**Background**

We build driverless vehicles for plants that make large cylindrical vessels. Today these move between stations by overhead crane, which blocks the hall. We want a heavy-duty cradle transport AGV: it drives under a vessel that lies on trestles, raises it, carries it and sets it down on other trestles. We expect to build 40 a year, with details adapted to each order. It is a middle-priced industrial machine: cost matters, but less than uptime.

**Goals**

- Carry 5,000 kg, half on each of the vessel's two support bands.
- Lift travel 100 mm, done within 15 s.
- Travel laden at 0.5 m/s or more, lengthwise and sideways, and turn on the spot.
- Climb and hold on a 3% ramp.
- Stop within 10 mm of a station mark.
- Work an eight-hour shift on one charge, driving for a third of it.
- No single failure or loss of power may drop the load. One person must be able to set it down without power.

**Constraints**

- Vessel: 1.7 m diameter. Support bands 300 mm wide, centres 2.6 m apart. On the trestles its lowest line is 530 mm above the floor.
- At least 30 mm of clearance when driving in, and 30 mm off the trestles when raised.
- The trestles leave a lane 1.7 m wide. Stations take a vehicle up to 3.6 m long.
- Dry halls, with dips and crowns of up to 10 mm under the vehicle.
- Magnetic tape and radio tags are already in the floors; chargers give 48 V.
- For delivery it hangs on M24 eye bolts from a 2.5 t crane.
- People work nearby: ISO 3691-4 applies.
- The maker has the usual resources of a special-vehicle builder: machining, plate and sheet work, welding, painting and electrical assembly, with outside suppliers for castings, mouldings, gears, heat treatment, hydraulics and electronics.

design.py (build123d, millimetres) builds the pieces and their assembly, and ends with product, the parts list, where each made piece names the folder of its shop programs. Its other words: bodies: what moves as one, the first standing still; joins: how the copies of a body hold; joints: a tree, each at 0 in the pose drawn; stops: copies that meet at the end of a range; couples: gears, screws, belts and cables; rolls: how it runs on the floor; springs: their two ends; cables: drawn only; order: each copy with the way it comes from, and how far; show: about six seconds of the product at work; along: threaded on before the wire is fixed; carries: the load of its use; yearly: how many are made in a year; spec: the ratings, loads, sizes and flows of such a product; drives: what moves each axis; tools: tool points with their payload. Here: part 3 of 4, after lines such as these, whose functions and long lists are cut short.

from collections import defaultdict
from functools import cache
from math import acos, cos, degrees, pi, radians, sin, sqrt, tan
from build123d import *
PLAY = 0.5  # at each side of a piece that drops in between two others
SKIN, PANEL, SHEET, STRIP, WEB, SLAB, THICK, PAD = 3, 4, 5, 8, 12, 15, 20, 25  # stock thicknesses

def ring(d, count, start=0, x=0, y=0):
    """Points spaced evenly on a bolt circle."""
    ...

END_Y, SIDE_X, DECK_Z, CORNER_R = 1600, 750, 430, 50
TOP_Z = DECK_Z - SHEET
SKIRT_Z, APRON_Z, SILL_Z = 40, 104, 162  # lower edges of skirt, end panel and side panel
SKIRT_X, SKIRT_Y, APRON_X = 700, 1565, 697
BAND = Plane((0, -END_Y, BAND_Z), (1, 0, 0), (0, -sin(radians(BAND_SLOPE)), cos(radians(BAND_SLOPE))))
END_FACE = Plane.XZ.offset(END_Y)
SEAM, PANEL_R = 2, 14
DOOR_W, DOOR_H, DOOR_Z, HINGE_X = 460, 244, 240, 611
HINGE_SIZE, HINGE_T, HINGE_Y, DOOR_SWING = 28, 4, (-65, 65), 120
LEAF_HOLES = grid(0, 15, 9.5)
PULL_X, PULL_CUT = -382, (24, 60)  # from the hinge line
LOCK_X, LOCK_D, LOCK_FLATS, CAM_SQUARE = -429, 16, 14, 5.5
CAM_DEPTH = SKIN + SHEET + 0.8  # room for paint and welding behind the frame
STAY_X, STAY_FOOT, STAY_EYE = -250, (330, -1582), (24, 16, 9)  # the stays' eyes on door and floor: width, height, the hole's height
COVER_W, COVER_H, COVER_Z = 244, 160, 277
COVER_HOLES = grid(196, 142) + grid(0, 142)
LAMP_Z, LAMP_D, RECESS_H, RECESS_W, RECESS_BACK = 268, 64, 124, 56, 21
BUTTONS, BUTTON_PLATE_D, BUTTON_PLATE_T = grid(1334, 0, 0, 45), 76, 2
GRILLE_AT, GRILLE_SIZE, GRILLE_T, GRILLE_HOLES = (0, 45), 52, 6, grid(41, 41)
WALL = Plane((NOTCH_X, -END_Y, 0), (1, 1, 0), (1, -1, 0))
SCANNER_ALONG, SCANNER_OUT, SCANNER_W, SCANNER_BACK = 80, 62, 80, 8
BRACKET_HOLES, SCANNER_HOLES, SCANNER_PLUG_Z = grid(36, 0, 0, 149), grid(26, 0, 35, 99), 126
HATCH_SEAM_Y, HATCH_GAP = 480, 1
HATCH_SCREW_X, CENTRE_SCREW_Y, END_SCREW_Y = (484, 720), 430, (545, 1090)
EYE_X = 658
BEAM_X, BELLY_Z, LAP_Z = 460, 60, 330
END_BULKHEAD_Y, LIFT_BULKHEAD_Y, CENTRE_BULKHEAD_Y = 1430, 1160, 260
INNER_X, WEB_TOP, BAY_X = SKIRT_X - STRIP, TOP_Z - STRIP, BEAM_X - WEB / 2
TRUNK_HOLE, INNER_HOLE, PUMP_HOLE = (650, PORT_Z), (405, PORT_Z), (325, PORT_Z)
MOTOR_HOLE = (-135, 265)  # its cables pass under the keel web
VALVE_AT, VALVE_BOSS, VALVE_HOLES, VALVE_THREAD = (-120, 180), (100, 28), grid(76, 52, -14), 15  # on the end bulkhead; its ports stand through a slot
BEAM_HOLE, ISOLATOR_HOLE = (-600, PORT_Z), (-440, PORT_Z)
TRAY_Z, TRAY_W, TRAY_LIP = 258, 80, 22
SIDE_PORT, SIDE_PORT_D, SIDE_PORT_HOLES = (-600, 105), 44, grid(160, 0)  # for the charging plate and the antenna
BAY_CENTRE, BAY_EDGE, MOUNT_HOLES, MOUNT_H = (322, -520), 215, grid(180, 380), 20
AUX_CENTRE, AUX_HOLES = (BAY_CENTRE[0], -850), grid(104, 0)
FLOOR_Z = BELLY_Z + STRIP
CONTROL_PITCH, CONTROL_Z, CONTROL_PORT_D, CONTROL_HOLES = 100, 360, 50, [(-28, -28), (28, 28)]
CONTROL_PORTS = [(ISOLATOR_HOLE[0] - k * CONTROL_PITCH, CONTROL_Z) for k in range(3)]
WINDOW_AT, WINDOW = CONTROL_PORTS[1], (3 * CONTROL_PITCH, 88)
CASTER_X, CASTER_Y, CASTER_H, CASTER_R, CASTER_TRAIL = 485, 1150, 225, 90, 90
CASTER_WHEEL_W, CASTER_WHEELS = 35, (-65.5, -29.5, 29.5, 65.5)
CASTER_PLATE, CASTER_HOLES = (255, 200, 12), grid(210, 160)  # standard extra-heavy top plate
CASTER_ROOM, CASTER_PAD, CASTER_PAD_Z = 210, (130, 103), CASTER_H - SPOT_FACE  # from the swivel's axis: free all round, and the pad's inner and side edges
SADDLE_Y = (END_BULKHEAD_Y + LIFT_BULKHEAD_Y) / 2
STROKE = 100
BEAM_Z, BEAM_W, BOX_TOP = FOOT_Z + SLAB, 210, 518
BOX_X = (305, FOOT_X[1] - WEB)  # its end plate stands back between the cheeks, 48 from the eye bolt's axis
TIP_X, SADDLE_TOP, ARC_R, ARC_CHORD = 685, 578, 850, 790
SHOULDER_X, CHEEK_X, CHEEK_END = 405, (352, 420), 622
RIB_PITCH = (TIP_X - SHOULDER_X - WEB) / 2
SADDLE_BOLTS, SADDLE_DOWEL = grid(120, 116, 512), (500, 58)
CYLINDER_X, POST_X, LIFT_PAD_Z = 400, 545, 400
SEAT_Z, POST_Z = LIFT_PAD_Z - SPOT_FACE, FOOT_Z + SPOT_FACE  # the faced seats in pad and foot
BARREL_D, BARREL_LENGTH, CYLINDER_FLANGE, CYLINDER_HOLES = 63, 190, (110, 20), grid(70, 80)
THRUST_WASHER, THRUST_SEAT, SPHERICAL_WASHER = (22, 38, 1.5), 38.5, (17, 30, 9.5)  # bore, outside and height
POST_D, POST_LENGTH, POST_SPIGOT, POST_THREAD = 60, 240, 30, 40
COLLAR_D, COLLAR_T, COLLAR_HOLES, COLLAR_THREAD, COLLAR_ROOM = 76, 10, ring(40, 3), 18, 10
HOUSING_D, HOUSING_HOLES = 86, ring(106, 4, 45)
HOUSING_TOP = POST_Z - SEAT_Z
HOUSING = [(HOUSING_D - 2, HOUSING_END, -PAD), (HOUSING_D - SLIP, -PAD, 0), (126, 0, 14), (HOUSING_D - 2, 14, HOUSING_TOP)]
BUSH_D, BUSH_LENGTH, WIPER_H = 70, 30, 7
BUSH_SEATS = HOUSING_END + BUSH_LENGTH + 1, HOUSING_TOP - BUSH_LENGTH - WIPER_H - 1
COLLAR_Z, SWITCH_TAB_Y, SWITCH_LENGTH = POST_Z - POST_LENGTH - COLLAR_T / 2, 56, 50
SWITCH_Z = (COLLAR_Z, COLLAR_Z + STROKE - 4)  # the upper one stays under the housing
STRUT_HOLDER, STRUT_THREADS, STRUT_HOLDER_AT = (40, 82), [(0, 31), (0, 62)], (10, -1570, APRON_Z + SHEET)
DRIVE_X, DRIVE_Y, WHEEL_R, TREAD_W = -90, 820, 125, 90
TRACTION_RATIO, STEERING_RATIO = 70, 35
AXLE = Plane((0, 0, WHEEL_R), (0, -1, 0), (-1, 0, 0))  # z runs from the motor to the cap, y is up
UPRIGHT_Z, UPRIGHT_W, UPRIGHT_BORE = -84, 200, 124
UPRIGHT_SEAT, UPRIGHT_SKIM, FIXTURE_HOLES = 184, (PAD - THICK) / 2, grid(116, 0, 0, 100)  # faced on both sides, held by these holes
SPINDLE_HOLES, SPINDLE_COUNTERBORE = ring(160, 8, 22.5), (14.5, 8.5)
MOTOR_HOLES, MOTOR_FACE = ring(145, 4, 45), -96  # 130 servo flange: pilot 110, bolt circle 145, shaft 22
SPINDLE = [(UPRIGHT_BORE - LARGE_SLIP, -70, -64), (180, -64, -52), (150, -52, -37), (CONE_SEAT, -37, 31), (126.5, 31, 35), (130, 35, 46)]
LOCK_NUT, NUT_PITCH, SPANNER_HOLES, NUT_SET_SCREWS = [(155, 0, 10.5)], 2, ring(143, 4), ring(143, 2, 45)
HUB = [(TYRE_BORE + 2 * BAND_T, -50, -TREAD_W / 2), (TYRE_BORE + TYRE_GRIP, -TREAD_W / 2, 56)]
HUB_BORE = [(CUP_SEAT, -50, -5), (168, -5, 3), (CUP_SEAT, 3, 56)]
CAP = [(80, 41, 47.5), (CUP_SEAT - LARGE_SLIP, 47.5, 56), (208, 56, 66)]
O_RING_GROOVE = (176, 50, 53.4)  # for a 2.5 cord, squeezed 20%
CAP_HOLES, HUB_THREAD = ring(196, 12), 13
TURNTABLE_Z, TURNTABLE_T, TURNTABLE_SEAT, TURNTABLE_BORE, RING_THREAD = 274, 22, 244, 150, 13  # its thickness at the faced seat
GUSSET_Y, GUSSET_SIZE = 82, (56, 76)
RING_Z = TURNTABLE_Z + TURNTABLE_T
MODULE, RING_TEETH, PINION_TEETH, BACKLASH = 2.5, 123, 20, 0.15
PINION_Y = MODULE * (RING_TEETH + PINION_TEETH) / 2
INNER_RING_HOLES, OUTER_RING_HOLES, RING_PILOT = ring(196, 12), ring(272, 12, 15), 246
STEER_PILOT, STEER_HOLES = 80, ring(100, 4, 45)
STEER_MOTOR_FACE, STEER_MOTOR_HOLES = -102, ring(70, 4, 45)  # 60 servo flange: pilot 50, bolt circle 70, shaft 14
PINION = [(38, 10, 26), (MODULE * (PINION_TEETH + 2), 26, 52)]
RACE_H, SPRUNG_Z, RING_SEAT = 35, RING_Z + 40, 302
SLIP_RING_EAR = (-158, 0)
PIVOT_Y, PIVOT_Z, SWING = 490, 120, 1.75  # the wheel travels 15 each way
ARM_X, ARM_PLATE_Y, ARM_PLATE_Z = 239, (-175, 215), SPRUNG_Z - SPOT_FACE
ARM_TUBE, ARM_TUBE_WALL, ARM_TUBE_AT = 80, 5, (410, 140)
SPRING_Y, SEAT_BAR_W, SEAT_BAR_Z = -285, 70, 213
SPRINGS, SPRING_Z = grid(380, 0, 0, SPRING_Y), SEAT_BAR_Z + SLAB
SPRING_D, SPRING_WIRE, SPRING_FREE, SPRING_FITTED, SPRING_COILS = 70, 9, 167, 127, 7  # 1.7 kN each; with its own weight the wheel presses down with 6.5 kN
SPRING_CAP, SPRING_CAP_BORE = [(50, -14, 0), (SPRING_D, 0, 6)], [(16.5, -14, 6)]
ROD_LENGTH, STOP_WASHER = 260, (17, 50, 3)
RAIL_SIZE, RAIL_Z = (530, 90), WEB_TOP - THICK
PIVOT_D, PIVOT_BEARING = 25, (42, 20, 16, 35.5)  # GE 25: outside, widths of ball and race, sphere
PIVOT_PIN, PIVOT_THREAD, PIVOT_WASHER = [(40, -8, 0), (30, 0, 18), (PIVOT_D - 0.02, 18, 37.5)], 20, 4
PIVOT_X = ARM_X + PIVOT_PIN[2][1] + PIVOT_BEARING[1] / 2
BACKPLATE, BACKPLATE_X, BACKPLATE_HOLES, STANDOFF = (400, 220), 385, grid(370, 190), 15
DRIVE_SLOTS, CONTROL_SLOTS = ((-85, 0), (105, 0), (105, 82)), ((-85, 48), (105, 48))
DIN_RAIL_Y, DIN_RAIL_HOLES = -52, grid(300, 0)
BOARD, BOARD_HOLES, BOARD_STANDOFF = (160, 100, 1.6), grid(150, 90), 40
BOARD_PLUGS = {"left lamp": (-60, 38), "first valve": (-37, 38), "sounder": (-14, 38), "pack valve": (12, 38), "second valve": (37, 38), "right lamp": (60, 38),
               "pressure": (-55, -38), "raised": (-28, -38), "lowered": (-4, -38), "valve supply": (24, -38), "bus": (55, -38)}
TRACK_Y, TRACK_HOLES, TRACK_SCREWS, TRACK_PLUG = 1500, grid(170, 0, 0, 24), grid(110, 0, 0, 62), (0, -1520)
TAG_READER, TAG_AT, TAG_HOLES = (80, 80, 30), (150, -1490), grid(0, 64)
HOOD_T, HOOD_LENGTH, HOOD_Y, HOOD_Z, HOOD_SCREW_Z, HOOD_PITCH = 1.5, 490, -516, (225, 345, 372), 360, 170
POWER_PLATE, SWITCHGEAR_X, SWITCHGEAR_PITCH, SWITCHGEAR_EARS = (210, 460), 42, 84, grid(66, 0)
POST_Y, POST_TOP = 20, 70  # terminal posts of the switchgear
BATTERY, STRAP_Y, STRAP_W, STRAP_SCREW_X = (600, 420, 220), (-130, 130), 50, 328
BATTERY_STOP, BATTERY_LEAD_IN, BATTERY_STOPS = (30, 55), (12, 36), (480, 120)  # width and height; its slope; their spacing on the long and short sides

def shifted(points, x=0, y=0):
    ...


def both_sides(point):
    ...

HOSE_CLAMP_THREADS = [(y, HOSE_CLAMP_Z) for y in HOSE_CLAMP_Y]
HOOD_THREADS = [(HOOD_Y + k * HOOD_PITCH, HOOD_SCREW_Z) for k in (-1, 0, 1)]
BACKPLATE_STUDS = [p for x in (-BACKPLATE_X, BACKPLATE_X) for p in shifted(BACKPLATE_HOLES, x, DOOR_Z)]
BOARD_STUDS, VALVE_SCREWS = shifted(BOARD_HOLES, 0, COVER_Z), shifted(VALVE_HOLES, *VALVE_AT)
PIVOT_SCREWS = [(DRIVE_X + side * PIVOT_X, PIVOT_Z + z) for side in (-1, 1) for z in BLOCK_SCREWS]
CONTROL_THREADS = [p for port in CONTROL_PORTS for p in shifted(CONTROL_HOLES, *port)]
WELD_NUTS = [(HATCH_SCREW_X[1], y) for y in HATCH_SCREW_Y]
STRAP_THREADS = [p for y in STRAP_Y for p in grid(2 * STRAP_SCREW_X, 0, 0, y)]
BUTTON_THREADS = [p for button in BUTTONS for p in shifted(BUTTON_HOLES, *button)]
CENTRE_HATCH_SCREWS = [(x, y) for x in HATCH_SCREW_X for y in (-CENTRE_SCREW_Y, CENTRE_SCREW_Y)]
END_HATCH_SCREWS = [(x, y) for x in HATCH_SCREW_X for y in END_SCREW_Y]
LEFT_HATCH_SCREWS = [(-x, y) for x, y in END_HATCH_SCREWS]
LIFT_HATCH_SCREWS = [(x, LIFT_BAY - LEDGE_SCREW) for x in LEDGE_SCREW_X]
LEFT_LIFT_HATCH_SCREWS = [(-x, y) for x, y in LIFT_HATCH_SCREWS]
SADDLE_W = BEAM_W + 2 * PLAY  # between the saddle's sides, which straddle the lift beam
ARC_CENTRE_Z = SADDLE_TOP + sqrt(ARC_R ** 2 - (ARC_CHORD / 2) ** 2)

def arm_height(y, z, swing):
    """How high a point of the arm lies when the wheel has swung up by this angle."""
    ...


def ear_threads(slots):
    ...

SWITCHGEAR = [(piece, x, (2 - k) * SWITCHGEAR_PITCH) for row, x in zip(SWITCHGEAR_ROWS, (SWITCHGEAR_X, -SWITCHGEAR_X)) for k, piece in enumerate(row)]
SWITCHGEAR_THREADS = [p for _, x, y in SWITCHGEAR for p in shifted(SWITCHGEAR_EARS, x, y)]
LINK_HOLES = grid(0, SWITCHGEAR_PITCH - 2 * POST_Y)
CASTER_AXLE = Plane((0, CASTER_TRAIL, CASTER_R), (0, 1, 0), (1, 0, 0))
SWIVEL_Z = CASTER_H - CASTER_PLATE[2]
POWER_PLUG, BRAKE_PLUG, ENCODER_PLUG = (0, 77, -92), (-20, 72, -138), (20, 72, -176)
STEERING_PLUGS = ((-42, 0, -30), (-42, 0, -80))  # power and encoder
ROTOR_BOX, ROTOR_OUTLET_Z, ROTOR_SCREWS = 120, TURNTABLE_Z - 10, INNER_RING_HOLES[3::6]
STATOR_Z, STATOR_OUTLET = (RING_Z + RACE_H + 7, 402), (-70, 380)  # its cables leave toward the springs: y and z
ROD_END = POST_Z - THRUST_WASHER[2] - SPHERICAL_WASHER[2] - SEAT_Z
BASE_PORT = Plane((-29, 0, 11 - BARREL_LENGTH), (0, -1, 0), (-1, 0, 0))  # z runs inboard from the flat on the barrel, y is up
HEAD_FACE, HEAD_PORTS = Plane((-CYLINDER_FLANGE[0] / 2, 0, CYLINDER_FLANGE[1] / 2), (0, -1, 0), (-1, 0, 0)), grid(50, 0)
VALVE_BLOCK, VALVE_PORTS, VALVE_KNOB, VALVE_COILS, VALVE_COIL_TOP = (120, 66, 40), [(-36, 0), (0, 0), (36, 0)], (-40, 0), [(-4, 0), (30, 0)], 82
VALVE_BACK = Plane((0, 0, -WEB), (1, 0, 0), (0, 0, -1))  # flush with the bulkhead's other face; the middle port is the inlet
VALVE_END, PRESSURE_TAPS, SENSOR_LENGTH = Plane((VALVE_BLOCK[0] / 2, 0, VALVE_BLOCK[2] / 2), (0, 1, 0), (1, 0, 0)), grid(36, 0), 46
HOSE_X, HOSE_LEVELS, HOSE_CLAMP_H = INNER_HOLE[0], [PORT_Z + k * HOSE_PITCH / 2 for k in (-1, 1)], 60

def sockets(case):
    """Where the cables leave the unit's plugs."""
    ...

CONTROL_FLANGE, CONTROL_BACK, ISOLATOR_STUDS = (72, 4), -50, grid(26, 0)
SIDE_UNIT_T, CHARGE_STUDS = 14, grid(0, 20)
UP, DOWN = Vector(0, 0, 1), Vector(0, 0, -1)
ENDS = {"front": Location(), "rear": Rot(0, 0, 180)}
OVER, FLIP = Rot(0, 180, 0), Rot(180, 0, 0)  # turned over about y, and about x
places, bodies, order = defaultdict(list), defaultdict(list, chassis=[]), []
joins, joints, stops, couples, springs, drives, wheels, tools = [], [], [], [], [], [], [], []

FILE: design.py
class Station:
    """A frame in the product at which copies are set, with the body that they move with and the steps that they add to."""

    def __init__(self, frame, body="chassis", steps=order):
        self.frame, self.body, self.steps = frame, body, steps

    def at(self, place=Location(), body=None):
        return Station(self.frame * (place.location if isinstance(place, Plane) else place), body or self.body, self.steps)

    def point(self, x=0, y=0, z=0):
        return [round(v, 3) for v in (self.frame * Pos(x, y, z)).position]

    def way(self, direction):
        return [round(b - a, 4) for a, b in zip(self.frame.position, (self.frame * Pos(direction)).position)]

    def lay(self, piece, place=Location(), body=None):
        places[piece].append(self.at(place).frame)
        bodies[body or self.body].append(name := f"{piece}-{len(places[piece])}")
        return name

    def step(self, copies, way=UP, travel=450, path=None, **more):
        self.steps.append({"put": copies, **({"path": [self.way(move) for move in path]} if path else {"from": self.way(way), "travel": travel}), **more})
        return copies

    def put(self, piece, place=Location(), **how):
        return self.step([self.lay(piece, place)], **how)[0]

    def put_all(self, piece, spots, **how):
        return self.step([self.lay(piece, place) for place in spots], **how)

    def put_unit(self, parts, **how):
        """The parts of one bought unit, each with its body."""
        return self.step([self.lay(piece, body=body) for piece, body in parts.items()], **how)

    def screw(self, piece, points, z=0, travel=None):
        return self.put_all(piece, [Pos(x, y, z) for x, y in points], travel=travel or int(piece.rpartition("x")[2]) + 4)

    def aside(self, body=None):
        """A bench beside the vehicle, for a group that is built first."""
        return Station(self.frame, body or self.body, [])

    def bring(self, name, bench, **how):
        self.steps.append({"group": name, "steps": bench.steps})
        self.step([f"@{name}"], **how)

    def joint(self, name, kind, on, axis=UP, **more):
        """The body of this name moves on another about this frame's origin."""
        joints.append({"name": name, "type": kind, "on": on, "moves": name, "at": self.point(), "axis": self.way(axis), **more})
        return name


def join(kind, copy, *others):
    joins.extend([copy, other, kind] for other in others)


def weld(copy, *others):
    """MIG fillet welds; seams in the skin are ground flush."""
    # The pieces are drawn touching, without the beads and the root gaps that take up the cutting tolerance
    join("weld", copy, *others)


def across(y, thickness):
    """An upright plate across the vehicle, centred on y."""
    return Plane.XZ.offset(-y - thickness / 2)


def along(x, thickness):
    """An upright plate along the vehicle, centred on x."""
    return Plane.YZ.offset(x - thickness / 2)


RIGHT, FORWARD = Vector(1, 0, 0), Vector(0, -1, 0)
ends = [Station(place) for place in ENDS.values()]
SIDES = {"right": 1, "left": -1}
HALF_TURN = {1: Location(), -1: Rot(0, 0, 180)}
CORNERS = {side: Plane((side * (SIDE_X - CORNER_R), -END_Y + CORNER_R, LAMP_Z), (1, side, 0), (side, -1, 0)) for side in (1, -1)}
SIDE_FACE = Plane.YZ.offset(SKIRT_X)
SIDE_PORT_FACE = SIDE_FACE.shift_origin((SKIRT_X, *SIDE_PORT))
BEAM_FACE = Plane((BAY_X, 0, 0), (0, -1, 0), (-1, 0, 0))  # of a main beam, toward the inner bays
STRUT_FACE = Plane(STRUT_HOLDER_AT, (0, 1, 0), (1, 0, 0))
MODULE_AT = Pos(DRIVE_X, -DRIVE_Y)
FROM_UNDER_THE_DECK = [(0, 0, 60), (0, 120, 0)]  # the way from an upright face to an open hatch


def weld_chassis():
    """Lists hold the front or right copy first, then the one that is turned half round."""
    each = lambda piece, place, **how: [end.put(piece, place, **how) for end in ends]
    beams = Station(Location()).put_all("Main beam", [end.at(along(BEAM_X, WEB)).frame for end in ends])
    centres = each("Centre bulkhead", across(-CENTRE_BULKHEAD_Y, WEB))
    lifts = each("Lift bulkhead", across(-LIFT_BULKHEAD_Y, WEB))
    bulkheads = each("End bulkhead", across(-END_BULKHEAD_Y, WEB), way=FORWARD, travel=60)
    for plate in centres + lifts + bulkheads:
        weld(plate, *beams)
    floor = ends[0].put("Battery floor", Pos(0, 0, BELLY_Z), way=DOWN, travel=60)
    weld(floor, *beams, *centres)
    nest = [Rot(0, 0, 90 * k) * Pos(BATTERY[k % 2] / 2 + PLAY, 0, FLOOR_Z) * across(side * BATTERY_STOPS[1 - k % 2] / 2, WEB).location for k in range(4) for side in (-1, 1)]
    for stop in ends[0].put_all("Battery stop", nest, travel=380):
        weld(stop, floor)
    rails = []
    for k, end in enumerate(ends):
        weld(end.put("Bay floor", Pos(0, 0, BELLY_Z), way=DOWN, travel=60), beams[k], centres[k], lifts[k])
        rails.append(end.put("Drive rail", MODULE_AT * Pos(0, 0, RAIL_Z), travel=100))
        weld(rails[k], lifts[k])
        bar = end.put("Cross bar", across(-HATCH_SEAM_Y, THICK), travel=100)
        weld(bar, *beams)
        weld(end.put("Seam bar", along(0, THICK), travel=100), bar, rails[k])
        weld(end.put("Switch tab", across(-SADDLE_Y - SWITCH_TAB_Y - STRIP / 2, STRIP), way=RIGHT, travel=260), beams[k])
    sides = each("Side plate", along(INNER_X + STRIP / 2, STRIP), way=RIGHT, travel=60)
    for k, end in enumerate(ends):
        weld(sides[k], *centres, *lifts, *bulkheads)
        weld(end.put("Window liner", Pos(SKIRT_X, WINDOW_AT[0]), way=RIGHT, travel=60), sides[k])
        middle = (LIFT_BULKHEAD_Y + CENTRE_BULKHEAD_Y) / 2
        for n, y in ((k, -1), (1 - k, 1)):
            weld(end.put("Caster pad", Pos(CASTER_X, y * CASTER_Y, CASTER_PAD_Z + PAD) * FLIP, way=DOWN, travel=220), beams[k], sides[k], lifts[n])
            weld(end.put("Long tray", Pos(INNER_X - 2, y * middle, TRAY_Z), travel=200), centres[n], lifts[n])
            pad = end.put("Lift pad", Pos(0, y * SADDLE_Y, LIFT_PAD_Z - PAD), travel=80)
            weld(pad, beams[k], sides[k], lifts[n], bulkheads[n])
            weld(end.put("Lifting boss", Pos(EYE_X, y * SADDLE_Y, LIFT_PAD_Z), travel=60), pad)
        weld(end.put("Short tray", Pos(INNER_X - 2, 0, TRAY_Z), travel=200), *centres)
    ledges = []
    for k, end in enumerate(ends):
        weld(end.put("Beam flange", Pos(BEAM_X, 0, WEB_TOP), travel=40), beams[k])
        ledges.append(end.put_all("Ledge", [Pos(0, -END_BULKHEAD_Y, WEB_TOP), Pos(0, -LIFT_BULKHEAD_Y, WEB_TOP) * Rot(0, 0, 180)], travel=40))
        weld(ledges[k][0], bulkheads[k])
        weld(ledges[k][1], lifts[k])
    panels = []
    for name, end in zip(ENDS, ends):
        bench = end.aside()
        panels.append(bench.put("Side panel"))
        for nut in bench.put_all("Weld nut", [Pos(x, y, TOP_Z - SKIN) * OVER for x, y in WELD_NUTS], way=DOWN, travel=20):
            weld(nut, panels[-1])  # projection welded
        end.bring(f"{name} side panel", bench, way=RIGHT, travel=80)
    for k, (name, end) in enumerate(zip(ENDS, ends)):
        weld(panels[k], sides[k])
        floor = end.put("End floor", Pos(0, 0, APRON_Z), way=FORWARD, travel=220)
        weld(floor, bulkheads[k], sides[1 - k])
        weld(floor, *end.put_all("Stay eye", [Pos(0, y, APRON_Z + SHEET) * along(x, SKIN).location for x, y in both_sides(STAY_FOOT)], travel=30))
        weld(floor, end.at(STRUT_FACE).put("Strut holder", Pos(0, 0, -SLAB), way=(0, 1, 0), travel=30))
        skirt = end.put("End skirt", across(-SKIRT_Y + SHEET / 2, SHEET), way=DOWN, travel=100)
        weld(skirt, floor, sides[1 - k])
        wall = end.at(WALL).put("Scanner wall", Pos(0, 0, -SHEET), travel=120)
        weld(wall, floor)
        weld(end.put("Scanner shelf", Pos(0, 0, SKIRT_Z), way=DOWN, travel=40), skirt, wall, sides[k])
        for n, place in ((k, Pos(0, 0, SILL_Z)), (1 - k, Pos(0, 0, SILL_Z + SKIN) * OVER)):
            weld(end.put("Corner plate", place, way=FORWARD, travel=160), sides[n])
        bench = end.aside()
        panel = bench.put("End panel")
        weld(bench.put("Cover frame", END_FACE.offset(-SKIN - SHEET), way=-FORWARD, travel=140), panel)
        for corner in CORNERS.values():
            weld(bench.at(corner).put("Lamp box", way=DOWN, travel=140), panel)
        end.bring(f"{name} end panel", bench, way=FORWARD, travel=180)
        weld(panel, floor, *panels)
        weld(end.put("End deck", travel=100), panel, *ledges[k])


def fit_casters(name, end):
    for hand, side in SIDES.items():
        spot = Station(Pos(*end.point(side * CASTER_X, -CASTER_Y)))  # all four trail the same way
        swivel = spot.joint(f"{name} {hand} caster", "hinge", "chassis")
        parts = [spot.lay("Caster plate"), spot.lay("Caster fork", body=swivel)]
        for n, offset in enumerate(CASTER_WHEELS, 1):
            hub = spot.at(CASTER_AXLE.offset(offset))
            wheel = hub.joint(f"{swivel} wheel {n}", "hinge", swivel)
            parts.append(hub.lay("Caster wheel", body=wheel))
            wheels.append([wheel, parts[-1]])
        spot.step(parts, DOWN, 260)
        spot.at(OVER).screw("Screw M16x35", CASTER_HOLES, -SWIVEL_Z)

def build_wheel(name, bench):
    """Spindle, hub, reducer and traction motor, on the upright."""
    axle, steering = bench.at(AXLE), bench.body
    wheel = axle.joint(f"{name} wheel", "hinge", steering)
    rotor = axle.joint(f"{name} traction rotor", "hinge", steering)
    back = axle.at(OVER)
    axle.put("Spindle", travel=140)
    back.screw("Screw M8x20", SPINDLE_HOLES, -UPRIGHT_Z - SPINDLE_COUNTERBORE[1])

    hub_bench = axle.aside(wheel)
    hub = hub_bench.put("Hub")
    band, tread = hub_bench.put_unit({"Tyre band": wheel, "Tread": wheel}, travel=120)
    join("press", band, hub)
    bearing = lambda place: hub_bench.at(place).put_unit({"Bearing cup": wheel, "Bearing cone": steering}, travel=70)[0]
    join("press", bearing(Pos(0, 0, HUB_BORE[1][1]) * OVER), hub)
    hub_bench.at(body=steering).put("Cone spacer", travel=70)
    join("press", bearing(Pos(0, 0, HUB_BORE[1][2])), hub)
    join("press", hub_bench.put("Shaft seal", Pos(0, 0, HUB[0][1]), way=DOWN, travel=30), hub)
    axle.bring(f"{name} hub", hub_bench, travel=130)
    axle.put("Lock nut", Pos(0, 0, SPINDLE[-1][1]), travel=40)
    axle.screw("Set screw M5x10", NUT_SET_SCREWS, SPINDLE[-1][1] + 10)

    _, sleeve, output = axle.put_unit({"Wheel reducer": steering, "Wheel reducer input": rotor, "Wheel reducer output": wheel}, way=DOWN, travel=160)
    stator, shaft, _, _ = axle.at(Pos(0, 0, MOTOR_FACE)).put_unit(
        {"Traction motor": steering, "Traction rotor": rotor, "Traction brake": steering, "Traction encoder": steering}, way=DOWN, travel=120)
    back.screw("Screw M8x40", MOTOR_HOLES, -MOTOR_FACE + 12)

    cap_bench = axle.aside(wheel)
    cap = cap_bench.put("Drive cap")
    cap_bench.put("Cap O-ring", Pos(0, 0, sum(O_RING_GROOVE[1:]) / 2), way=DOWN, travel=20)
    join("press", cap_bench.put("End seal", travel=20), cap)
    axle.bring(f"{name} cap", cap_bench, travel=100)  # spline and bearings share one filling of grease
    axle.at(body=wheel).screw("Screw M6x20", CAP_HOLES, CAP[2][2])

    wheels.append([wheel, tread])
    couples.append({"follows": rotor, "drive": wheel, "ratio": TRACTION_RATIO, "between": [sleeve, output], "unit": True})
    # 4.8 N m x 70 x 0.9 gives 300 N m; the reducer is rated for 260, and twice that at its peak. The 5 N m brake gives 390 at most, and a 3% grade asks 130.
    drives.append({"joint": wheel, "by": [stator, shaft], "rated": 260, "peak": 520, "speed": round(3000 * 6 / TRACTION_RATIO), "brake": True})


def build_steering(name, bench, sprung):
    """The gearmotor hangs under the turntable and walks its pinion round the fixed race."""
    steering, gear = bench.body, bench.at(Pos(0, PINION_Y, TURNTABLE_Z))
    pinion_body = gear.joint(f"{name} pinion", "hinge", steering)
    rotor = gear.joint(f"{name} steering rotor", "hinge", steering)
    motor_bench = gear.aside()
    _, sleeve, output = motor_bench.put_unit({"Steering reducer": steering, "Steering reducer input": rotor, "Steering reducer output": pinion_body})
    motor = motor_bench.at(Pos(0, 0, STEER_MOTOR_FACE))
    stator, shaft = motor.put_unit({"Steering motor": steering, "Steering rotor": rotor}, way=DOWN, travel=50)
    motor.at(OVER).screw("Screw M5x16", STEER_MOTOR_HOLES, 7)
    top = motor_bench.at(body=pinion_body)
    top.put("Key", way=RIGHT, travel=50)
    pinion = top.put("Pinion", travel=60)
    top.put("Washer M8", Pos(0, 0, PINION[1][2]), travel=20)
    top.screw("Button screw M8x16", [(0, 0)], PINION[1][2] + 2)
    gear.bring(f"{name} steering gearmotor", motor_bench, way=DOWN, travel=280)
    gear.at(OVER).screw("Screw M6x25", STEER_HOLES, 10)

    _, race = bench.at(Pos(0, 0, RING_Z)).put_unit({"Inner race": steering, "Toothed race": sprung}, travel=60)
    bench.screw("Screw M10x45", [hole for hole in INNER_RING_HOLES if hole not in ROTOR_SCREWS], RING_Z + RACE_H)  # the race's play in the turntable sets the backlash
    ratio = RING_TEETH / PINION_TEETH
    couples.append({"follows": pinion_body, "drive": steering, "ratio": ratio, "between": [pinion, race]})
    couples.append({"follows": rotor, "drive": pinion_body, "ratio": STEERING_RATIO, "between": [sleeve, output], "unit": True})
    # 1.27 N m x 215.25 x 0.88 gives 240 N m.
    drives.append({"joint": steering, "by": [stator, shaft], "rated": 240, "peak": 480, "speed": round(3000 * 6 / STEERING_RATIO / ratio)})


def build_arm(name, module):
    """The swing arm is welded, takes its pivots, and is lowered over the slewing ring. Returns a cheek and the seat bar, which are its stops."""
    bench, plate_top = module.aside(), ARM_PLATE_Z + SLAB
    plate = bench.put("Sprung plate", Pos(0, 0, plate_top) * OVER)
    cheeks = [bench.put("Arm cheek", along(side * (ARM_X + WEB / 2), WEB), way=RIGHT * side, travel=30) for side in SIDES.values()]
    bar = bench.put("Seat bar", Pos(0, 0, SEAT_BAR_Z), way=DOWN, travel=40)
    for tie in (plate, bar, bench.put("Arm tube", Pos(0, *ARM_TUBE_AT), way=DOWN, travel=120)):
        weld(tie, *cheeks)
    weld(bar, *bench.put_all("Seat sleeve", [Pos(x, y, SPRING_Z) for x, y in SPRINGS], travel=30))
    for (hand, side), cheek in zip(SIDES.items(), cheeks):
        pivot = bench.at(Plane((side * ARM_X, PIVOT_Y, PIVOT_Z), (0, 1, 0), (side, 0, 0)))
        weld(pivot.put("Pivot pin", way=DOWN, travel=50), cheek)
        centre = pivot.at(Pos(0, 0, PIVOT_X - ARM_X) * FLIP)
        block_bench = centre.aside("chassis")
        housing = block_bench.put("Pivot block", Pos(0, 0, -PAD / 2))
        join("press", block_bench.put_unit({"Pivot race": "chassis", "Pivot ball": bench.body}, travel=30)[0], housing)
        centre.bring(f"{name} {hand} pivot", block_bench, way=DOWN, travel=40)
        end_face = PIVOT_PIN[2][1] + PIVOT_BEARING[1]
        pivot.put("Washer M10", Pos(0, 0, end_face), travel=15)
        pivot.screw("Screw M10x20", [(0, 0)], end_face + PIVOT_WASHER)
    bench.put("Proximity switch", Pos(0, PINION_Y, ARM_PLATE_Z), travel=40)  # sees the pinion's screw at zero
    bench.put("Thin nut M12", Pos(0, PINION_Y, plate_top), travel=50)
    module.bring(f"{name} swing arm", bench, travel=300)
    module.screw("Screw M10x35", OUTER_RING_HOLES, plate_top)
    return cheeks[0], bar


def fit_drive(name, end):
    """The module is raised into the frame and screwed to the centre bulkhead; then the nuts on the rods set the wheel's load and its droop."""
    module = end.at(MODULE_AT)
    sprung, steering = f"{name} suspension", f"{name} steering"
    module.at(Pos(0, PIVOT_Y, PIVOT_Z)).joint(sprung, "hinge", "chassis", -RIGHT, range=[-SWING, SWING])  # the wheel only drops where the floor does
    bench = module.aside(steering)
    bench.joint(steering, "hinge", sprung, range=[-180, 180])
    turntable = bench.put("Turntable", Pos(0, 0, TURNTABLE_Z))
    upright = bench.at(AXLE).put("Upright", Pos(0, 0, UPRIGHT_Z - UPRIGHT_SKIM + PAD) * OVER, way=(0, -1, 0), travel=30)
    weld(upright, turntable)
    for y in (-GUSSET_Y, GUSSET_Y):
        weld(bench.at(Pos(UPRIGHT_SKIM - UPRIGHT_Z, 0, TURNTABLE_Z)).put("Gusset", across(y, WEB), way=RIGHT, travel=90), turntable, upright)
    build_wheel(name, bench)
    build_steering(name, bench, sprung)
    arm = bench.at(body=sprung)
    cheek, bar = build_arm(name, arm)
    bench.put_unit({"Slip ring rotor": steering, "Slip ring stator": sprung}, travel=170)
    bench.screw("Screw M10x50", ROTOR_SCREWS, RING_Z + RACE_H + SHEET)
    arm.screw("Screw M6x12", [SLIP_RING_EAR], ARM_PLATE_Z + SLAB + SKIN)

    on_rods, cap_z = lambda z: [Pos(x, y, z) for x, y in SPRINGS], SPRING_Z + SPRING_FITTED
    for spring, (x, y) in zip(arm.put_all("Suspension spring", on_rods(SPRING_Z), travel=30), SPRINGS):
        springs.append({"copy": spring, "from": [sprung, module.point(x, y, SPRING_Z)], "to": ["chassis", module.point(x, y, cap_z)]})
    bench.at(body="chassis").put_all("Spring cap", on_rods(cap_z), travel=30)
    module.put_all("Spring rod", on_rods(WEB_TOP), way=DOWN, travel=30)
    module.put_all("Thin nut M16", on_rods(RAIL_Z - 8), way=DOWN, travel=ROD_LENGTH)
    module.put_all("Locking nut M16", on_rods(cap_z + SPRING_CAP[1][2]), way=DOWN, travel=ROD_LENGTH)
    module.bring(f"{name} drive module", bench, way=DOWN, travel=450)
    end.at(Plane((0, WEB / 2 - CENTRE_BULKHEAD_Y, 0), (-1, 0, 0), (0, 1, 0))).screw("Screw M12x35", [(-x, z) for x, z in PIVOT_SCREWS])
    droop_z = arm_height(SPRING_Y - STOP_WASHER[1] / 2, SEAT_BAR_Z, -SWING) + 0.05
    below = module.at(OVER)
    washers = below.put_all("Washer M16", on_rods(-droop_z), travel=50)
    below.put_all("Locking nut M16", on_rods(STOP_WASHER[2] - droop_z), travel=50)
    stops.append({"joint": sprung, "at": SWING, "between": [cheek, f"Drive rail-{list(ENDS).index(name) + 1}"]})
    stops.append({"joint": sprung, "at": -SWING, "between": [bar, washers[0]]})


def fit_lift(name, end):
    bay, lift = end.at(Pos(0, -SADDLE_Y)), f"{name} lift"
    bay.joint(lift, "slide", "chassis", range=[0, STROKE])
    for z in SWITCH_Z:  # they see the stop collar at both ends of its stroke
        switch = bay.at(Plane.XZ).at(Pos(POST_X, z))
        switch.put("Proximity switch", Pos(0, 0, COLLAR_D / 2 + 2), path=[(0, 0, -75), (0, -280, 0)])
        switch.put("Thin nut M12", Pos(0, 0, SWITCH_TAB_Y + STRIP), path=[(0, 0, 35), (0, -280, 0)])
    for hand, side in SIDES.items():
        half = bay.at(HALF_TURN[side])
        cylinder, guide = half.at(Pos(CYLINDER_X, 0, SEAT_Z)), half.at(Pos(POST_X, 0, SEAT_Z))
        barrel, rod = cylinder.put_unit({"Cylinder barrel": "chassis", "Cylinder rod": lift}, travel=240)
        cylinder.screw("Screw M10x40", CYLINDER_HOLES, CYLINDER_FLANGE[1])
        cylinder.at(BASE_PORT).put("Burst valve", travel=20)
        for port in HEAD_PORTS:  # the hose to the rod sides passes through the first cylinder, and ends in the second
            blind = half.point(1)[0] < 0 and port == HEAD_PORTS[side < 0]
            cylinder.at(HEAD_FACE).put("Port plug" if blind else "Hose union", Pos(*port), travel=20)
        cylinder.at(body=lift).put("Spherical washer", Pos(0, 0, ROD_END), travel=20)
        bench = guide.aside()
        housing = bench.put("Guide housing")
        lower = bench.put("Guide bush", Pos(0, 0, BUSH_SEATS[0] - BUSH_LENGTH), way=DOWN, travel=40)
        upper = bench.put("Guide bush", Pos(0, 0, BUSH_SEATS[1]), travel=50)
        join("press", housing, lower, upper, bench.put("Wiper", Pos(0, 0, BUSH_SEATS[1] + BUSH_LENGTH), travel=20))
        post = bench.at(Pos(0, 0, HOUSING_TOP), lift)
        post.put("Guide post", travel=300)
        post_end = post.at(Pos(0, 0, -POST_LENGTH) * FLIP)
        collar = post_end.put("Stop collar", travel=30)
        post_end.screw("Sunk screw M8x25", COLLAR_HOLES, COLLAR_T)
        guide.bring(f"{name} {hand} guide", bench, travel=320)
        guide.screw("Screw M10x35", HOUSING_HOLES, HOUSING[2][2])
        half.put("Eye plug", Pos(EYE_X, 0, TOP_Z), travel=30)
    stops.append({"joint": lift, "at": STROKE, "between": [collar, housing]})
    # Two pistons of 50 mm give 39 kN at 10 MPa and 47 kN at the relief valve's 12 MPa. 2.5 t takes 6.7 MPa, or 8.1 MPa if it lies on one
    # saddle side and presses the posts into their bushes. For lowering, the pump feeds the rod sides with up to 3 MPa.
    # The pair share their pressure, so the beam can't rack. The posts keep it level: a full sideways stop asks 1.0 kN m of each, and its joint holds 1.7.
    drives.append({"joint": lift, "by": [barrel, rod], "rated": 39000, "peak": 47000, "speed": 10, "brake": True})
    return housing


def fit_saddle(name, end, housing):
    bay = end.at(Pos(0, -SADDLE_Y), f"{name} lift")
    bench = bay.aside()
    beam, tops, feet = bench.put("Lift beam", Pos(0, 0, BEAM_Z)), [], []
    keel = bench.put("Keel web", across(0, SLAB), way=DOWN, travel=30)
    weld(keel, beam)
    for turn in HALF_TURN.values():
        half = bench.at(turn)
        feet.append(foot := half.put("Lift foot", Pos(0, 0, BEAM_Z) * FLIP, way=DOWN, travel=30))
        step = half.put("Box step", Pos(0, 0, BEAM_Z + PAD) * along(BOX_X[0] + WEB / 2, WEB).location, travel=50)
        cap = half.put("Box end", Pos(0, 0, BEAM_Z) * along(BOX_X[1] + WEB / 2, WEB).location, way=RIGHT, travel=30)
        tops.append(half.put("Box top", Pos(0, 0, BOX_TOP - THICK), travel=40))
        weld(beam, foot, step, cap)
        weld(keel, foot)
        weld(tops[-1], step, cap)
        for side in (-1, 1):
            weld(half.put("Box cheek", across(side * (BEAM_W + SLAB) / 2, SLAB), way=(0, side, 0), travel=30), beam, tops[-1], cap)
    for turn, top, foot in zip(HALF_TURN.values(), tops, feet):
        join("press", bench.at(turn).put("Dowel 16x30", Pos(*SADDLE_DOWEL, BOX_TOP - 19), travel=40), top)
        join("glue", bench.at(turn).put("Thrust washer", Pos(CYLINDER_X, 0, POST_Z - THRUST_WASHER[2]), way=DOWN, travel=20), foot)
    bay.bring(f"{name} lift beam", bench, travel=200)
    # The rods push through a spherical washer and a PTFE face, which slides at 0.7 kN, so the posts take the side loads.
    # Each screw is tight on its rod only; its head lies loose over a shim, and draws the beam down.
    bay.put_all("Rod shim", [Pos(x, y, BEAM_Z + PAD) for x, y in both_sides((CYLINDER_X, 0))], travel=60)
    bay.put_all("Shoulder screw", [Pos(x, y, SEAT_Z + ROD_END) for x, y in both_sides((CYLINDER_X, 0))], travel=130)
    bay.screw("Screw M20x60", both_sides((POST_X, 0)), BEAM_Z + PAD, travel=110)
    stops.append({"joint": bay.body, "at": 0, "between": [foot, housing]})

    bench = bay.aside()
    sides = bench.put_all("Saddle side", [across(side * (SADDLE_W + SLAB) / 2, SLAB) for side in (-1, 1)])
    for turn, side in zip(HALF_TURN.values(), sides):
        half = bench.at(turn)
        weld(half.put("Bearer", Pos(0, -SADDLE_W / 2, BEAM_Z + PAD), travel=120), side)  # tacked last, with the saddle bolted on its beam
        shoulder = half.put("Shoulder plate", Pos(0, 0, BOX_TOP + WEB) * FLIP, travel=80)
        weld(shoulder, *sides)
        ribs = half.at(Pos(SHOULDER_X + WEB / 2, 0, BOX_TOP + WEB))
        cross = ribs.put_all("Cross rib", [along(k * RIB_PITCH, WEB) for k in range(3)], travel=70)
        for rib in cross:
            weld(rib, shoulder, *sides)
        for k, rib in enumerate(ribs.put_all("Long rib", [Pos((k + 0.5) * RIB_PITCH, 0) * across(0, SLAB).location for k in range(2)], travel=70)):
            weld(rib, shoulder, cross[k], cross[k + 1])
    bay.bring(f"{name} saddle", bench, travel=120)
    for turn in HALF_TURN.values():
        bay.at(turn).screw("Screw M16x30", SADDLE_BOLTS, BOX_TOP + WEB, travel=90)
    tools.append({"on": sides[0], "at": bay.point(0, 0, ARC_CENTRE_Z - ARC_R), "payload_kg": 2500})


def fit_grommets(name, end):
    rings = [("End bulkhead", END_BULKHEAD_Y, [*both_sides(TRUNK_HOLE), MOTOR_HOLE]),
             ("Lift bulkhead", LIFT_BULKHEAD_Y, [*both_sides(TRUNK_HOLE), MOTOR_HOLE, *both_sides(INNER_HOLE)]),
             ("Centre bulkhead", CENTRE_BULKHEAD_Y, [*both_sides(TRUNK_HOLE), *both_sides(INNER_HOLE), PUMP_HOLE])]
    copy = lambda piece: f"{piece}-{list(ENDS).index(name) + 1}"
    for plate, y, points in rings:
        join("snap", copy(plate), *end.at(across(-y, WEB)).put_all("Grommet", [Pos(*p) for p in points], travel=24))
    join("snap", copy("Main beam"), *end.at(along(BEAM_X, WEB)).put_all("Grommet", [Pos(*BEAM_HOLE), Pos(*ISOLATOR_HOLE)], travel=24))
    join("snap", copy("End floor"), *end.put_all("Small grommet", [Pos(*p, APRON_Z) for p in (TRACK_PLUG, TAG_AT)], travel=16))
    join("snap", copy("Scanner wall"), end.at(WALL).put("Small grommet", Pos(SCANNER_ALONG, SCANNER_PLUG_Z, -SHEET), travel=16))


def fit_hose_clamps():
    beam, points = ends[0].at(BEAM_FACE), [(-y, z) for y, z in HOSE_CLAMP_THREADS]
    beam.put_all("Hose clamp", [Pos(*p) for p in points], travel=60)
    beam.screw("Screw M6x70", points, HOSE_CLAMP_H)


BULKHEAD_FACE = Plane.XZ.offset(END_BULKHEAD_Y + WEB / 2)
BACKPLATES = {side: BULKHEAD_FACE.location * Pos(side * BACKPLATE_X, DOOR_Z, STANDOFF + PANEL) for side in (1, -1)}
BOARD_AT = BULKHEAD_FACE.location * Pos(0, COVER_Z, BOARD_STANDOFF)
STRIP_AT, SAFETY_AT = Pos(-53, DIN_RAIL_Y), Pos(111, DIN_RAIL_Y)
DRIVE_UNITS = ("Traction drive", "Steering drive", "Brake relay")
VALVE = BULKHEAD_FACE.location * Pos(*VALVE_AT)
BAY = Pos(*BAY_CENTRE, FLOOR_Z + MOUNT_H)
AUX = Pos(*AUX_CENTRE, FLOOR_Z)


def fit_valve(name, end):
    """Its knob is reached through the left door, clear of saddle and load. Its hoses are joined behind the bulkhead, away from the electrics."""
    valve = end.at(VALVE)
    bench = valve.aside()
    bench.put("Holding valve")
    bench.at(VALVE_END).put_all("Pressure sensor", [Pos(*tap) for tap in PRESSURE_TAPS], travel=20)
    valve.bring(f"{name} holding valve", bench, path=[(0, 0, 20), (-200, 0, 0), (0, 0, 200)])
    back = valve.at(VALVE_BACK)
    back.put_all("Screw M6x25", [Pos(*hole) for hole in VALVE_HOLES], path=[(0, 0, 70), (0, -300, 0)])
    back.put_all("Hose union", [Pos(*port) for port in VALVE_PORTS], travel=20)


def fit_struts(name, end):
    end.at(STRUT_FACE).put_all("Service strut", [Pos(*p) for p in STRUT_THREADS], path=[(0, 0, 180), (-100, 0, 0)])


def fit_end_bay(name, end):
    """Drives behind the left door, controls behind the right one, the board behind the cover."""
    face, front = end.at(BULKHEAD_FACE), name == "front"
    face.put_all("Standoff M6", [Pos(*p) for p in BACKPLATE_STUDS], travel=200)
    for side, plate, slots, units in ((-1, "Drive backplate", DRIVE_SLOTS, DRIVE_UNITS),
                                      (1, "Control backplate", CONTROL_SLOTS, ("Main controller", "Radio") if front else ("Motion controller",))):
        panel = end.at(BACKPLATES[side])
        bench = panel.aside()
        bench.put(plate, Pos(0, 0, -PANEL))
        for unit, slot in zip(units, slots):
            bench.put(unit, Pos(*slot), travel=30)
        bench.screw("Screw M4x8", ear_threads(slots)[:2 * len(units)], SKIN)
        if side > 0:
            rail = bench.put("Mounting rail", Pos(0, DIN_RAIL_Y), travel=30)
            bench.screw("Button screw M4x6", shifted(DIN_RAIL_HOLES, 0, DIN_RAIL_Y), 1)
            join("snap", bench.put("Terminal strip", STRIP_AT, travel=80), rail)
            join("snap", bench.put("Safety controller" if front else "Safety module", SAFETY_AT, travel=80), rail)
        panel.bring(f"{name} {plate.lower()}", bench, travel=200)
        panel.screw("Screw M6x10", BACKPLATE_HOLES)
    face.put_all("Standoff M3", [Pos(*p) for p in BOARD_STUDS], travel=200)
    end.at(BOARD_AT).put("IO board", travel=160)
    end.at(BOARD_AT).screw("Screw M3x6", BOARD_HOLES, BOARD[2])


UNDER_CROSS_BAR = [(0, 0, 5), (-8, -210, 0), (0, 0, 380)]  # the way out of an inner bay


def fit_inner_bay(name, end):
    bay, aux, port = end.at(BAY), end.at(AUX), end.at(SIDE_PORT_FACE)
    bay.put_all("Rubber mount", [Pos(x, y, -MOUNT_H) for x, y in MOUNT_HOLES], travel=400)
    if name == "front":
        bay.put_unit(dict.fromkeys(("Pump manifold", "Pump motor", "Oil tank")), path=UNDER_CROSS_BAR)
        aux.put("Flow divider", travel=400)
        aux.screw("Screw M6x12", AUX_HOLES, SHEET)
        port.put("Antenna", travel=40)
    else:
        bench = bay.aside()
        bench.put("Power plate")
        for piece, x, y in SWITCHGEAR:
            bench.put(piece, Pos(x, y, PANEL), travel=100)
        bench.screw("Screw M4x8", SWITCHGEAR_THREADS, PANEL + SKIN)
        links = [(x, y - SWITCHGEAR_PITCH / 2) for _, x, y in SWITCHGEAR[1:4]]
        bench.put_all("Bus link", [Pos(x, y, PANEL + POST_TOP) for x, y in links], travel=40)
        bench.screw("Screw M8x12", [p for link in links for p in shifted(LINK_HOLES, *link)], PANEL + POST_TOP + SKIN)
        bay.bring("power plate", bench, path=UNDER_CROSS_BAR)
        aux.put("Converter", travel=400)
        aux.screw("Screw M6x10", AUX_HOLES, SKIN)
        port.step([port.lay("Charge plate"), port.lay("Plus contact"), port.lay("Minus contact", HALF_TURN[-1])], travel=40)
    bay.screw("Screw M8x12", MOUNT_HOLES, SKIN if name == "front" else PANEL)
    port.screw("Screw M6x20", SIDE_PORT_HOLES, SIDE_UNIT_T)
    if name == "rear":
        end.put("Switchgear hood", path=[(-4, 0, 0), (0, -235, 0), (-30, 0, 0), (0, 0, 250)])
        end.at(BEAM_FACE).put_all("Screw M6x10", [Pos(-y, z, HOOD_T) for y, z in HOOD_THREADS], path=FROM_UNDER_THE_DECK)


CONTROLS = {"front": ("Pendant socket", "Rescue socket", "Brake release"), "rear": ("Isolator", "Key switch", "Display")}
SIDE_TRACK = Pos(INNER_X + SKIN, 0) * Rot(0, 0, -90)


def fit_side(name, end):
    """The controls in the window, and the track sensor for sideways travel behind the skirt."""
    side = end.at(SIDE_FACE)
    for piece, port in zip(CONTROLS[name], CONTROL_PORTS):
        side.put(piece, Pos(*port), travel=110)
    side.screw("Screw M5x12", CONTROL_THREADS, CONTROL_FLANGE[1])
    end.put("Track sensor", SIDE_TRACK, way=DOWN, travel=90)
    side.screw("Screw M5x16", TRACK_SCREWS)


def fit_battery():
    floor = Station(Pos(0, 0, FLOOR_Z))
    floor.put("Battery", travel=400)
    for n, y in enumerate(STRAP_Y, 1):
        bench = floor.at(Pos(0, y)).aside()
        join("glue", bench.put("Battery strap"), bench.put("Strap pad", Pos(0, 0, BATTERY[2]), way=DOWN, travel=240))
        floor.bring(f"battery strap {n}", bench, travel=400)
    floor.screw("Screw M8x12", STRAP_THREADS, SKIN)


def fit_signals(name, end):
    """Scanner, track sensor, tag reader, lamps, stop buttons and sounder."""
    scanner = end.at(WALL).at(Pos(SCANNER_ALONG, 0))
    scanner.put("Scanner bracket", travel=120)
    scanner.screw("Painted screw M5x8", BRACKET_HOLES, SKIN)
    scanner.put_unit(dict.fromkeys(("Scanner housing", "Scanner head")), travel=130)
    for side in (-1, 1):
        scanner.at(Rot(0, side * 90, 0)).screw("Painted screw M4x8", [(-side * out, z) for out, z in SCANNER_HOLES], SCANNER_W / 2 + SKIN)

    track = end.at(Pos(0, -TRACK_Y))
    bench = track.aside()
    bench.put("Track bracket")
    bench.put("Track sensor", way=FORWARD, travel=30)
    bench.at(Rot(-90, 0, 0)).screw("Screw M5x10", [(x, -z) for x, z in TRACK_SCREWS])
    track.bring(f"{name} track sensor", bench, way=DOWN, travel=90)
    track.at(OVER).screw("Screw M5x8", TRACK_HOLES, SKIN - APRON_Z)
    reader = end.at(Pos(*TAG_AT, APRON_Z))
    reader.put("Tag reader", way=DOWN, travel=90)
    reader.at(OVER).screw("Screw M5x35", TAG_HOLES, TAG_READER[2])

    for corner in CORNERS.values():
        end.at(corner.offset(RECESS_BACK)).put_unit(dict.fromkeys(("Lamp base", "Lamp dome")), travel=60)
    band = end.at(BAND)
    for hand, spot in zip(("left", "right"), BUTTONS):
        bench = band.at(Pos(*spot)).aside()
        bench.put("Button plate")
        bench.at(Pos(0, 0, BUTTON_PLATE_T)).put_unit(dict.fromkeys(("Stop button", "Stop cap")), travel=50)
        bench.put("Button nut", Pos(0, 0, -5), way=DOWN, travel=45)
        band.bring(f"{name} {hand} stop button", bench, travel=60)
    band.screw("Painted screw M4x8", BUTTON_THREADS, BUTTON_PLATE_T)
    grille = band.at(Pos(*GRILLE_AT))
    grille.put("Sounder", travel=40)
    grille.put("Grille", travel=20)
    grille.screw("Sunk screw M3x10", GRILLE_HOLES, GRILLE_T)


def fit_doors(name, end):
    face = end.at(END_FACE)
    face.put("Centre cover", Pos(0, COVER_Z, -SKIN), travel=30)
    face.screw("Cover screw M4x8", shifted(COVER_HOLES, 0, COVER_Z))
    for hand, side in SIDES.items():
        hinge_line = face.at(Pos(0, DOOR_Z) * HALF_TURN[side] * Pos(HINGE_X, 0))
        door, lock = f"{name} {hand} door", f"{name} {hand} lock"
        hinge_line.at(Pos(0, 0, HINGE_T)).joint(door, "hinge", "chassis", (0, 1, 0), range=[0, DOOR_SWING], after={lock: 90}, holds_by="hand")
        bench = hinge_line.aside(door)
        plate = bench.put("Door", Pos(0, 0, -SKIN))
        weld(bench.put("Stay eye", Pos(STAY_X, -SKIN / 2, -SKIN) * Rot(-90, 0, 0), way=DOWN, travel=20), plate)
        join("snap", bench.put("Door pull", Pos(PULL_X, 0), travel=30), plate)
        barrel = bench.at(Pos(LOCK_X, 0))
        housing, plug = barrel.put_unit({"Lock housing": door, "Lock plug": lock}, travel=25)
        barrel.joint(lock, "hinge", door, range=[0, 90], holds_by=[plug, housing])
        barrel.put("Cam lock nut", Pos(0, 0, -SKIN - 4), way=DOWN, travel=25)
        cam = barrel.at(Pos(0, 0, -CAM_DEPTH - SKIN), lock)
        cam.put("Lock cam", way=DOWN, travel=20)
        cam.at(OVER).screw("Button screw M4x8", [(0, 0)])
        hooked = {"at": hinge_line.point(-SEAM / 2 - DOOR_W, 0, -SKIN), "axis": hinge_line.way((0, -1, 0)), "angle": 0.8}  # its cam goes behind the frame first
        hinge_line.bring(door, bench, turn=hooked, path=[(16, 0, 0.25), (0, 0, 50)])
        for y in HINGE_Y:
            hinge = hinge_line.at(Pos(0, y))
            leaves = hinge.step([hinge.lay("Fixed leaf"), hinge.lay("Door leaf", Rot(0, 0, 180), door)], travel=20)
            hinge.screw("Sunk screw M3x8", LEAF_HOLES, HINGE_T)
            hinge.at(Rot(0, 0, 180), door).screw("Sunk screw M3x8", LEAF_HOLES, HINGE_T)
        # The stay is taut just before the hinges' own stop, and takes the hand's force
        stops.append({"joint": door, "at": DOOR_SWING, "between": leaves})
        stops.append({"joint": door, "at": 0, "between": [plate, f"Cover frame-{list(ENDS).index(name) + 1}"]})


def fit_hatches(end):
    deck = end.at(Pos(0, 0, TOP_Z))
    for piece, screws in (("Centre hatch", CENTRE_HATCH_SCREWS), ("Right hatch", END_HATCH_SCREWS), ("Left hatch", LEFT_HATCH_SCREWS)):
        deck.put(piece, travel=30)
        for screw, row in zip(("Hatch screw M6x12", "Hatch screw M6x16"), HATCH_SCREW_X):
            deck.screw(screw, [(x, y) for x, y in screws if abs(x) == row], SHEET)
    for turn in HALF_TURN.values():
        half = deck.at(Pos(0, -SADDLE_Y) * turn)
        for piece, screws in (("Lift hatch", LIFT_HATCH_SCREWS), ("Left lift hatch", LEFT_LIFT_HATCH_SCREWS)):
            half.put(piece, travel=30)
            half.screw("Hatch screw M6x12", screws, SHEET)


weld_chassis()
fit_hose_clamps()
lowest_stops = [fit_lift(name, end) for name, end in zip(ENDS, ends)]
for stage in (fit_grommets, fit_casters, fit_drive):
    for name, end in zip(ENDS, ends):
        stage(name, end)
fit_battery()
for stage in (fit_inner_bay, fit_side, fit_valve, fit_end_bay, fit_signals, fit_struts, fit_doors):
    for name, end in zip(ENDS, ends):
        stage(name, end)
for end in ends:
    fit_hatches(end)
for name, end, housing in zip(ENDS, ends, lowest_stops):
    fit_saddle(name, end, housing)

# ---------------------------------------------------------------- Cables and hoses
#
# Rails:
#   48 V, 150 A fuse, 35 mm2: battery, main fuse, isolator in the side window, two safety contactors in series, drive fuses; minus block.
#     The precharge unit has its own relay and fuse and bridges only the second contactor: the first closes, then the relay, then the second.
#     Drive fuses, each for 16 mm2: 70 A to each end's traction drive (48 A rated, 136 A for seconds), which passes 48 V on to its
#     steering drive through a fuse; 50 A to the pump's contactor and the pump (40 A).
#     Branch fuses, between isolator and safety contactors: 63 A and 16 mm2 to the charging plate's contactor; 15 A to the converter.
#   24 V, 15 A: converter; rear terminal strip; trunk; front terminal strip. Each strip feeds the logic of its traction drive, 2 A, and
#     through that of its steering drive, so drives, encoders and brake outputs stay alive when the contactors open.
#   Release line, 24 V, 2 A: rescue socket; brake release key; the brake relay of each end. It is dead without a rescue supply.
#   Valve supply, 24 V, 2 A at each end: from the IO board through two force-guided contacts in series, in the safety controller (front)
#     or its safety module (rear), and back to the board. No valve coil has any other feed.
#   The key switch beside the isolator wakes the battery's protection, and resets a stop.
#   Lugs on the switchgear's posts wear insulating boots; where lugs share a post or plug, their cables are drawn from one point
# Loads, each with its driver or input:
#   Traction motor 48 V 38 A and its encoder: two cables from the traction drive, through the slip ring.
#   Its brake, 24 V 0.8 A: the same way from the brake relay. That joins the drive's brake output and the release line through diodes, and
#     passes them on through two force-guided contacts in series, which the safety unit of its end works and reads back.
#   Steering motor 48 V 10 A and its absolute encoder: two cables from the steering drive, the same way; a third to the zero switch.
#   Drives: CAN, the stop request and two safe-torque-off channels from the terminal strip.
#   Lamps, sounder, lift switches, and the two coils and two pressure sensors of the holding valve: the IO board of their end, on 24 V and CAN.
#     Each coil has an output of its own, and on the front board so have the raise and the lower coil of the power pack.
#     One sensor weighs the load; the other, between the poppets, shows if one of them leaks.
#   Contactors of pump and charging plate, and the precharge relay: one output each of the CAN output module beside them.
#   Both track sensors, tag reader and the scanner's measuring data: the controller of their end; so do radio and display.
#     The battery's protection reports over CAN.
#   Four stop buttons and two scanners: terminal strips and trunk to the safety controller, and from it two channels to the rear safety
#     module, which has the rear valve supply, the rear brake relay and both safety contactors (a cable each, with the mirror contact).
# Stops:
#   Protective stop, by a scanner: the valve supply drops at once, and the drives brake at 0.5 m/s2 (0.31 m, 155 N m a wheel, 285 downhill).
#     After 1.3 s the safe-torque-off inputs and the brake relays drop, so the brakes fall in at rest. The contactors stay closed, and the
#     vehicle goes on 2 s after the field is clear. While a saddle moves, the fields reach all round the vehicle.
#   Emergency stop, by a button: the same ramp; then both contactors open too, until the key switch resets it.
#   Only if power or a drive fails do the brakes fall in at speed: 0.9 m/s2, 0.18 m and 325 N m a wheel, and no tyre skids.
#   Recovery, from the other side window: the rescue socket feeds 24 V to the strips through a diode, and a pendant lowers the load.
#     The safety controller reads the release key on two channels. While it is on, torque and contactors stay off, and the brake relays
#     close only as long as the pendant's enabling switch is held and no stop button is pressed. The vehicle is then towed by the holes
#     in its side plates. With no supply at all, the knob of each holding valve lowers its saddle.

RED, BLACK, ORANGE, GREEN, SAFE, SIGNAL, HOSE = "red rubber", "black rubber", "orange rubber", "green rubber", "yellow rubber", "grey rubber", "black plastic"
IN_BORE = [(0, 0), *ring(20, 6), *ring(38, 12)]  # places side by side in a grommet
cables = []


def cable(end, d, finish, *route):
    """Straight runs between the corners of a route, joined by bends of over three diameters. A body's name sets what carries the corners after it."""
    body, path = "chassis", []
    for item in route:
        if isinstance(item, str):
            body = item
        else:
            path.append((body, Vector(end.point(*item))))
    ways = [(b - a).normalized() for (_, a), (_, b) in zip(path, path[1:])]
    through = [(*path[0], ways[0])]
    for (body, corner), before, after in zip(path[1:], ways, ways[1:]):
        reach = max(3.4 * d * tan(radians(before.get_angle(after)) / 2), d / 2)
        through += [(body, corner - before * reach, before), (body, corner + after * reach, after)]
    through.append((*path[-1], ways[-1]))
    cables.append({"d": d, "finish": finish, "through": [[body, [round(v, 2) for v in p], [round(v, 4) for v in way]] for body, p, way in through]})


def spot(frame, x=0, y=0, z=0):
    return tuple(((frame.location if isinstance(frame, Plane) else frame) * Pos(x, y, z)).position)


def turned_round(route):
    return [(-x, -y, z) for x, y, z in route]


def plugged(socket, plane, *levels):
    """The last corners before a socket that faces the doors: along the plane y = -plane, from a height if one is given, and in."""
    x, _, z = socket
    return [*((x, -plane, level) for level in (*levels, z)), socket]


def jumper(a, b, plane, *levels):
    return plugged(a, plane, *levels)[::-1] + plugged(b, plane, *levels)


def arch(a, b, z):
    return [a, (*a[:2], z), (*b[:2], z), b]


def lane(k, y, side=1):
    """A place in the cable trunk that runs along the side bay."""
    return side * (TRUNK_HOLE[0] + IN_BORE[k][0]), y, TRUNK_HOLE[1] + IN_BORE[k][1]


def beam_port(k, x):
    """A place in line with the grommet between an inner bay and the trunk."""
    return x, BEAM_HOLE[0] + IN_BORE[k][0], BEAM_HOLE[1] + IN_BORE[k][1]


def to_trunk(k, x):
    return [beam_port(k, x), beam_port(k, lane(k, 0)[0])]


def along_trunk(k, socket, plane):
    return [lane(k, -plane), *plugged(socket, plane)]


def behind_control(n, y=0, z=0):
    """A place in the gland of the nth unit in the window."""
    return spot(SIDE_FACE, CONTROL_PORTS[n][0] + y, CONTROL_Z + z, CONTROL_BACK)


def from_control(n, k, x=None, z=0, y=0):
    """From the back of the nth unit in the window, over the trunk and down into it."""
    start, x = behind_control(n, y, z), x or 580 + 20 * n
    return [start, (x, *start[1:]), (x, -700, start[2]), lane(k, -820)]


def unit_sockets(side, place, case):
    return [spot(BACKPLATES[side] * place, *p) for p in sockets(case)]


TRACTION, STEERING, RELAY = (unit_sockets(-1, Pos(*slot), case) for slot, case in zip(DRIVE_SLOTS, DRIVE_UNITS))
CONTROLLER, RADIO = (unit_sockets(1, Pos(*slot), case) for slot, case in zip(CONTROL_SLOTS, ("Controller", "Radio")))
(LOGIC_FEED, *TERMINALS), SAFETY = unit_sockets(1, STRIP_AT, "Terminal strip"), unit_sockets(1, SAFETY_AT, "Safety unit")
IO = {name: spot(BOARD_AT, x, y, BOARD[2] + 2) for name, (x, y) in BOARD_PLUGS.items()}
LOW_LANE, HIGH_LANE = APRON_Z + 15, 385  # under and over the backplates


def wire_drive(name, end):
    """Short, fixed leads from the motors to the slip ring's rotor; from its stator, in an S that takes the arm's swing, to the servo drives."""
    sprung, steering, (outlet_y, outlet_z) = f"{name} suspension", f"{name} steering", STATOR_OUTLET
    at = lambda *p: spot(MODULE_AT, *p)

    def from_traction(plug):
        x, y, z = spot(AXLE.location * Pos(0, 0, MOTOR_FACE), *plug)
        return [at(x, y, z), at(x - 40, y, z), at(112, y, ROTOR_OUTLET_Z), at(ROTOR_BOX / 2, y, ROTOR_OUTLET_Z)]

    def from_steering(plug, bend_x, outlet_x, y):
        start = spot(Pos(0, PINION_Y, TURNTABLE_Z + STEER_MOTOR_FACE), *plug)
        return [at(*start), at(bend_x, *start[1:]), at(bend_x, PINION_Y, 220), at(bend_x, y + 20, ROTOR_OUTLET_Z - 4),
                at(outlet_x, y, ROTOR_OUTLET_Z), at(outlet_x, ROTOR_BOX / 2, ROTOR_OUTLET_Z)]

    def to_socket(dx, dz, socket, plane, level):
        x, z = MOTOR_HOLE[0] + dx, MOTOR_HOLE[1] + dz
        return [at(dx, -205, outlet_z + dz), "chassis", (x, -DRIVE_Y - 300, z), (x, -plane, z), *plugged(socket, plane, level)]

    for d, finish, lead, (dx, dz), socket, plane, level in (
            (12, ORANGE, from_traction(POWER_PLUG), (2, 8), TRACTION[2], 1570, 365),
            (7, GREEN, from_traction(ENCODER_PLUG), (14, -4), TRACTION[3], 1553, 335),
            (5, BLACK, from_traction(BRAKE_PLUG), (15, 11), RELAY[3], 1530, 377),
            (7, ORANGE, from_steering(STEERING_PLUGS[0], -80, 8, 112), (-13, 5), STEERING[3], 1540, 295),
            (6, GREEN, from_steering(STEERING_PLUGS[1], -96, -8, 96), (-8, -10), STEERING[4], 1528, 331)):
        cable(end, d, finish, steering, *lead)
        cable(end, d, finish, sprung, at(dx, outlet_y, outlet_z + dz), *to_socket(dx, dz, socket, plane, level))
    top = ARM_PLATE_Z + SWITCH_LENGTH
    cable(end, 4, SIGNAL, sprung, at(0, PINION_Y, top), at(0, PINION_Y, top + 17), at(70, 70, top + 17), at(72, -40, 368), at(4, -160, outlet_z - 14),
          *to_socket(4, -14, STEERING[5], 1526, 270))
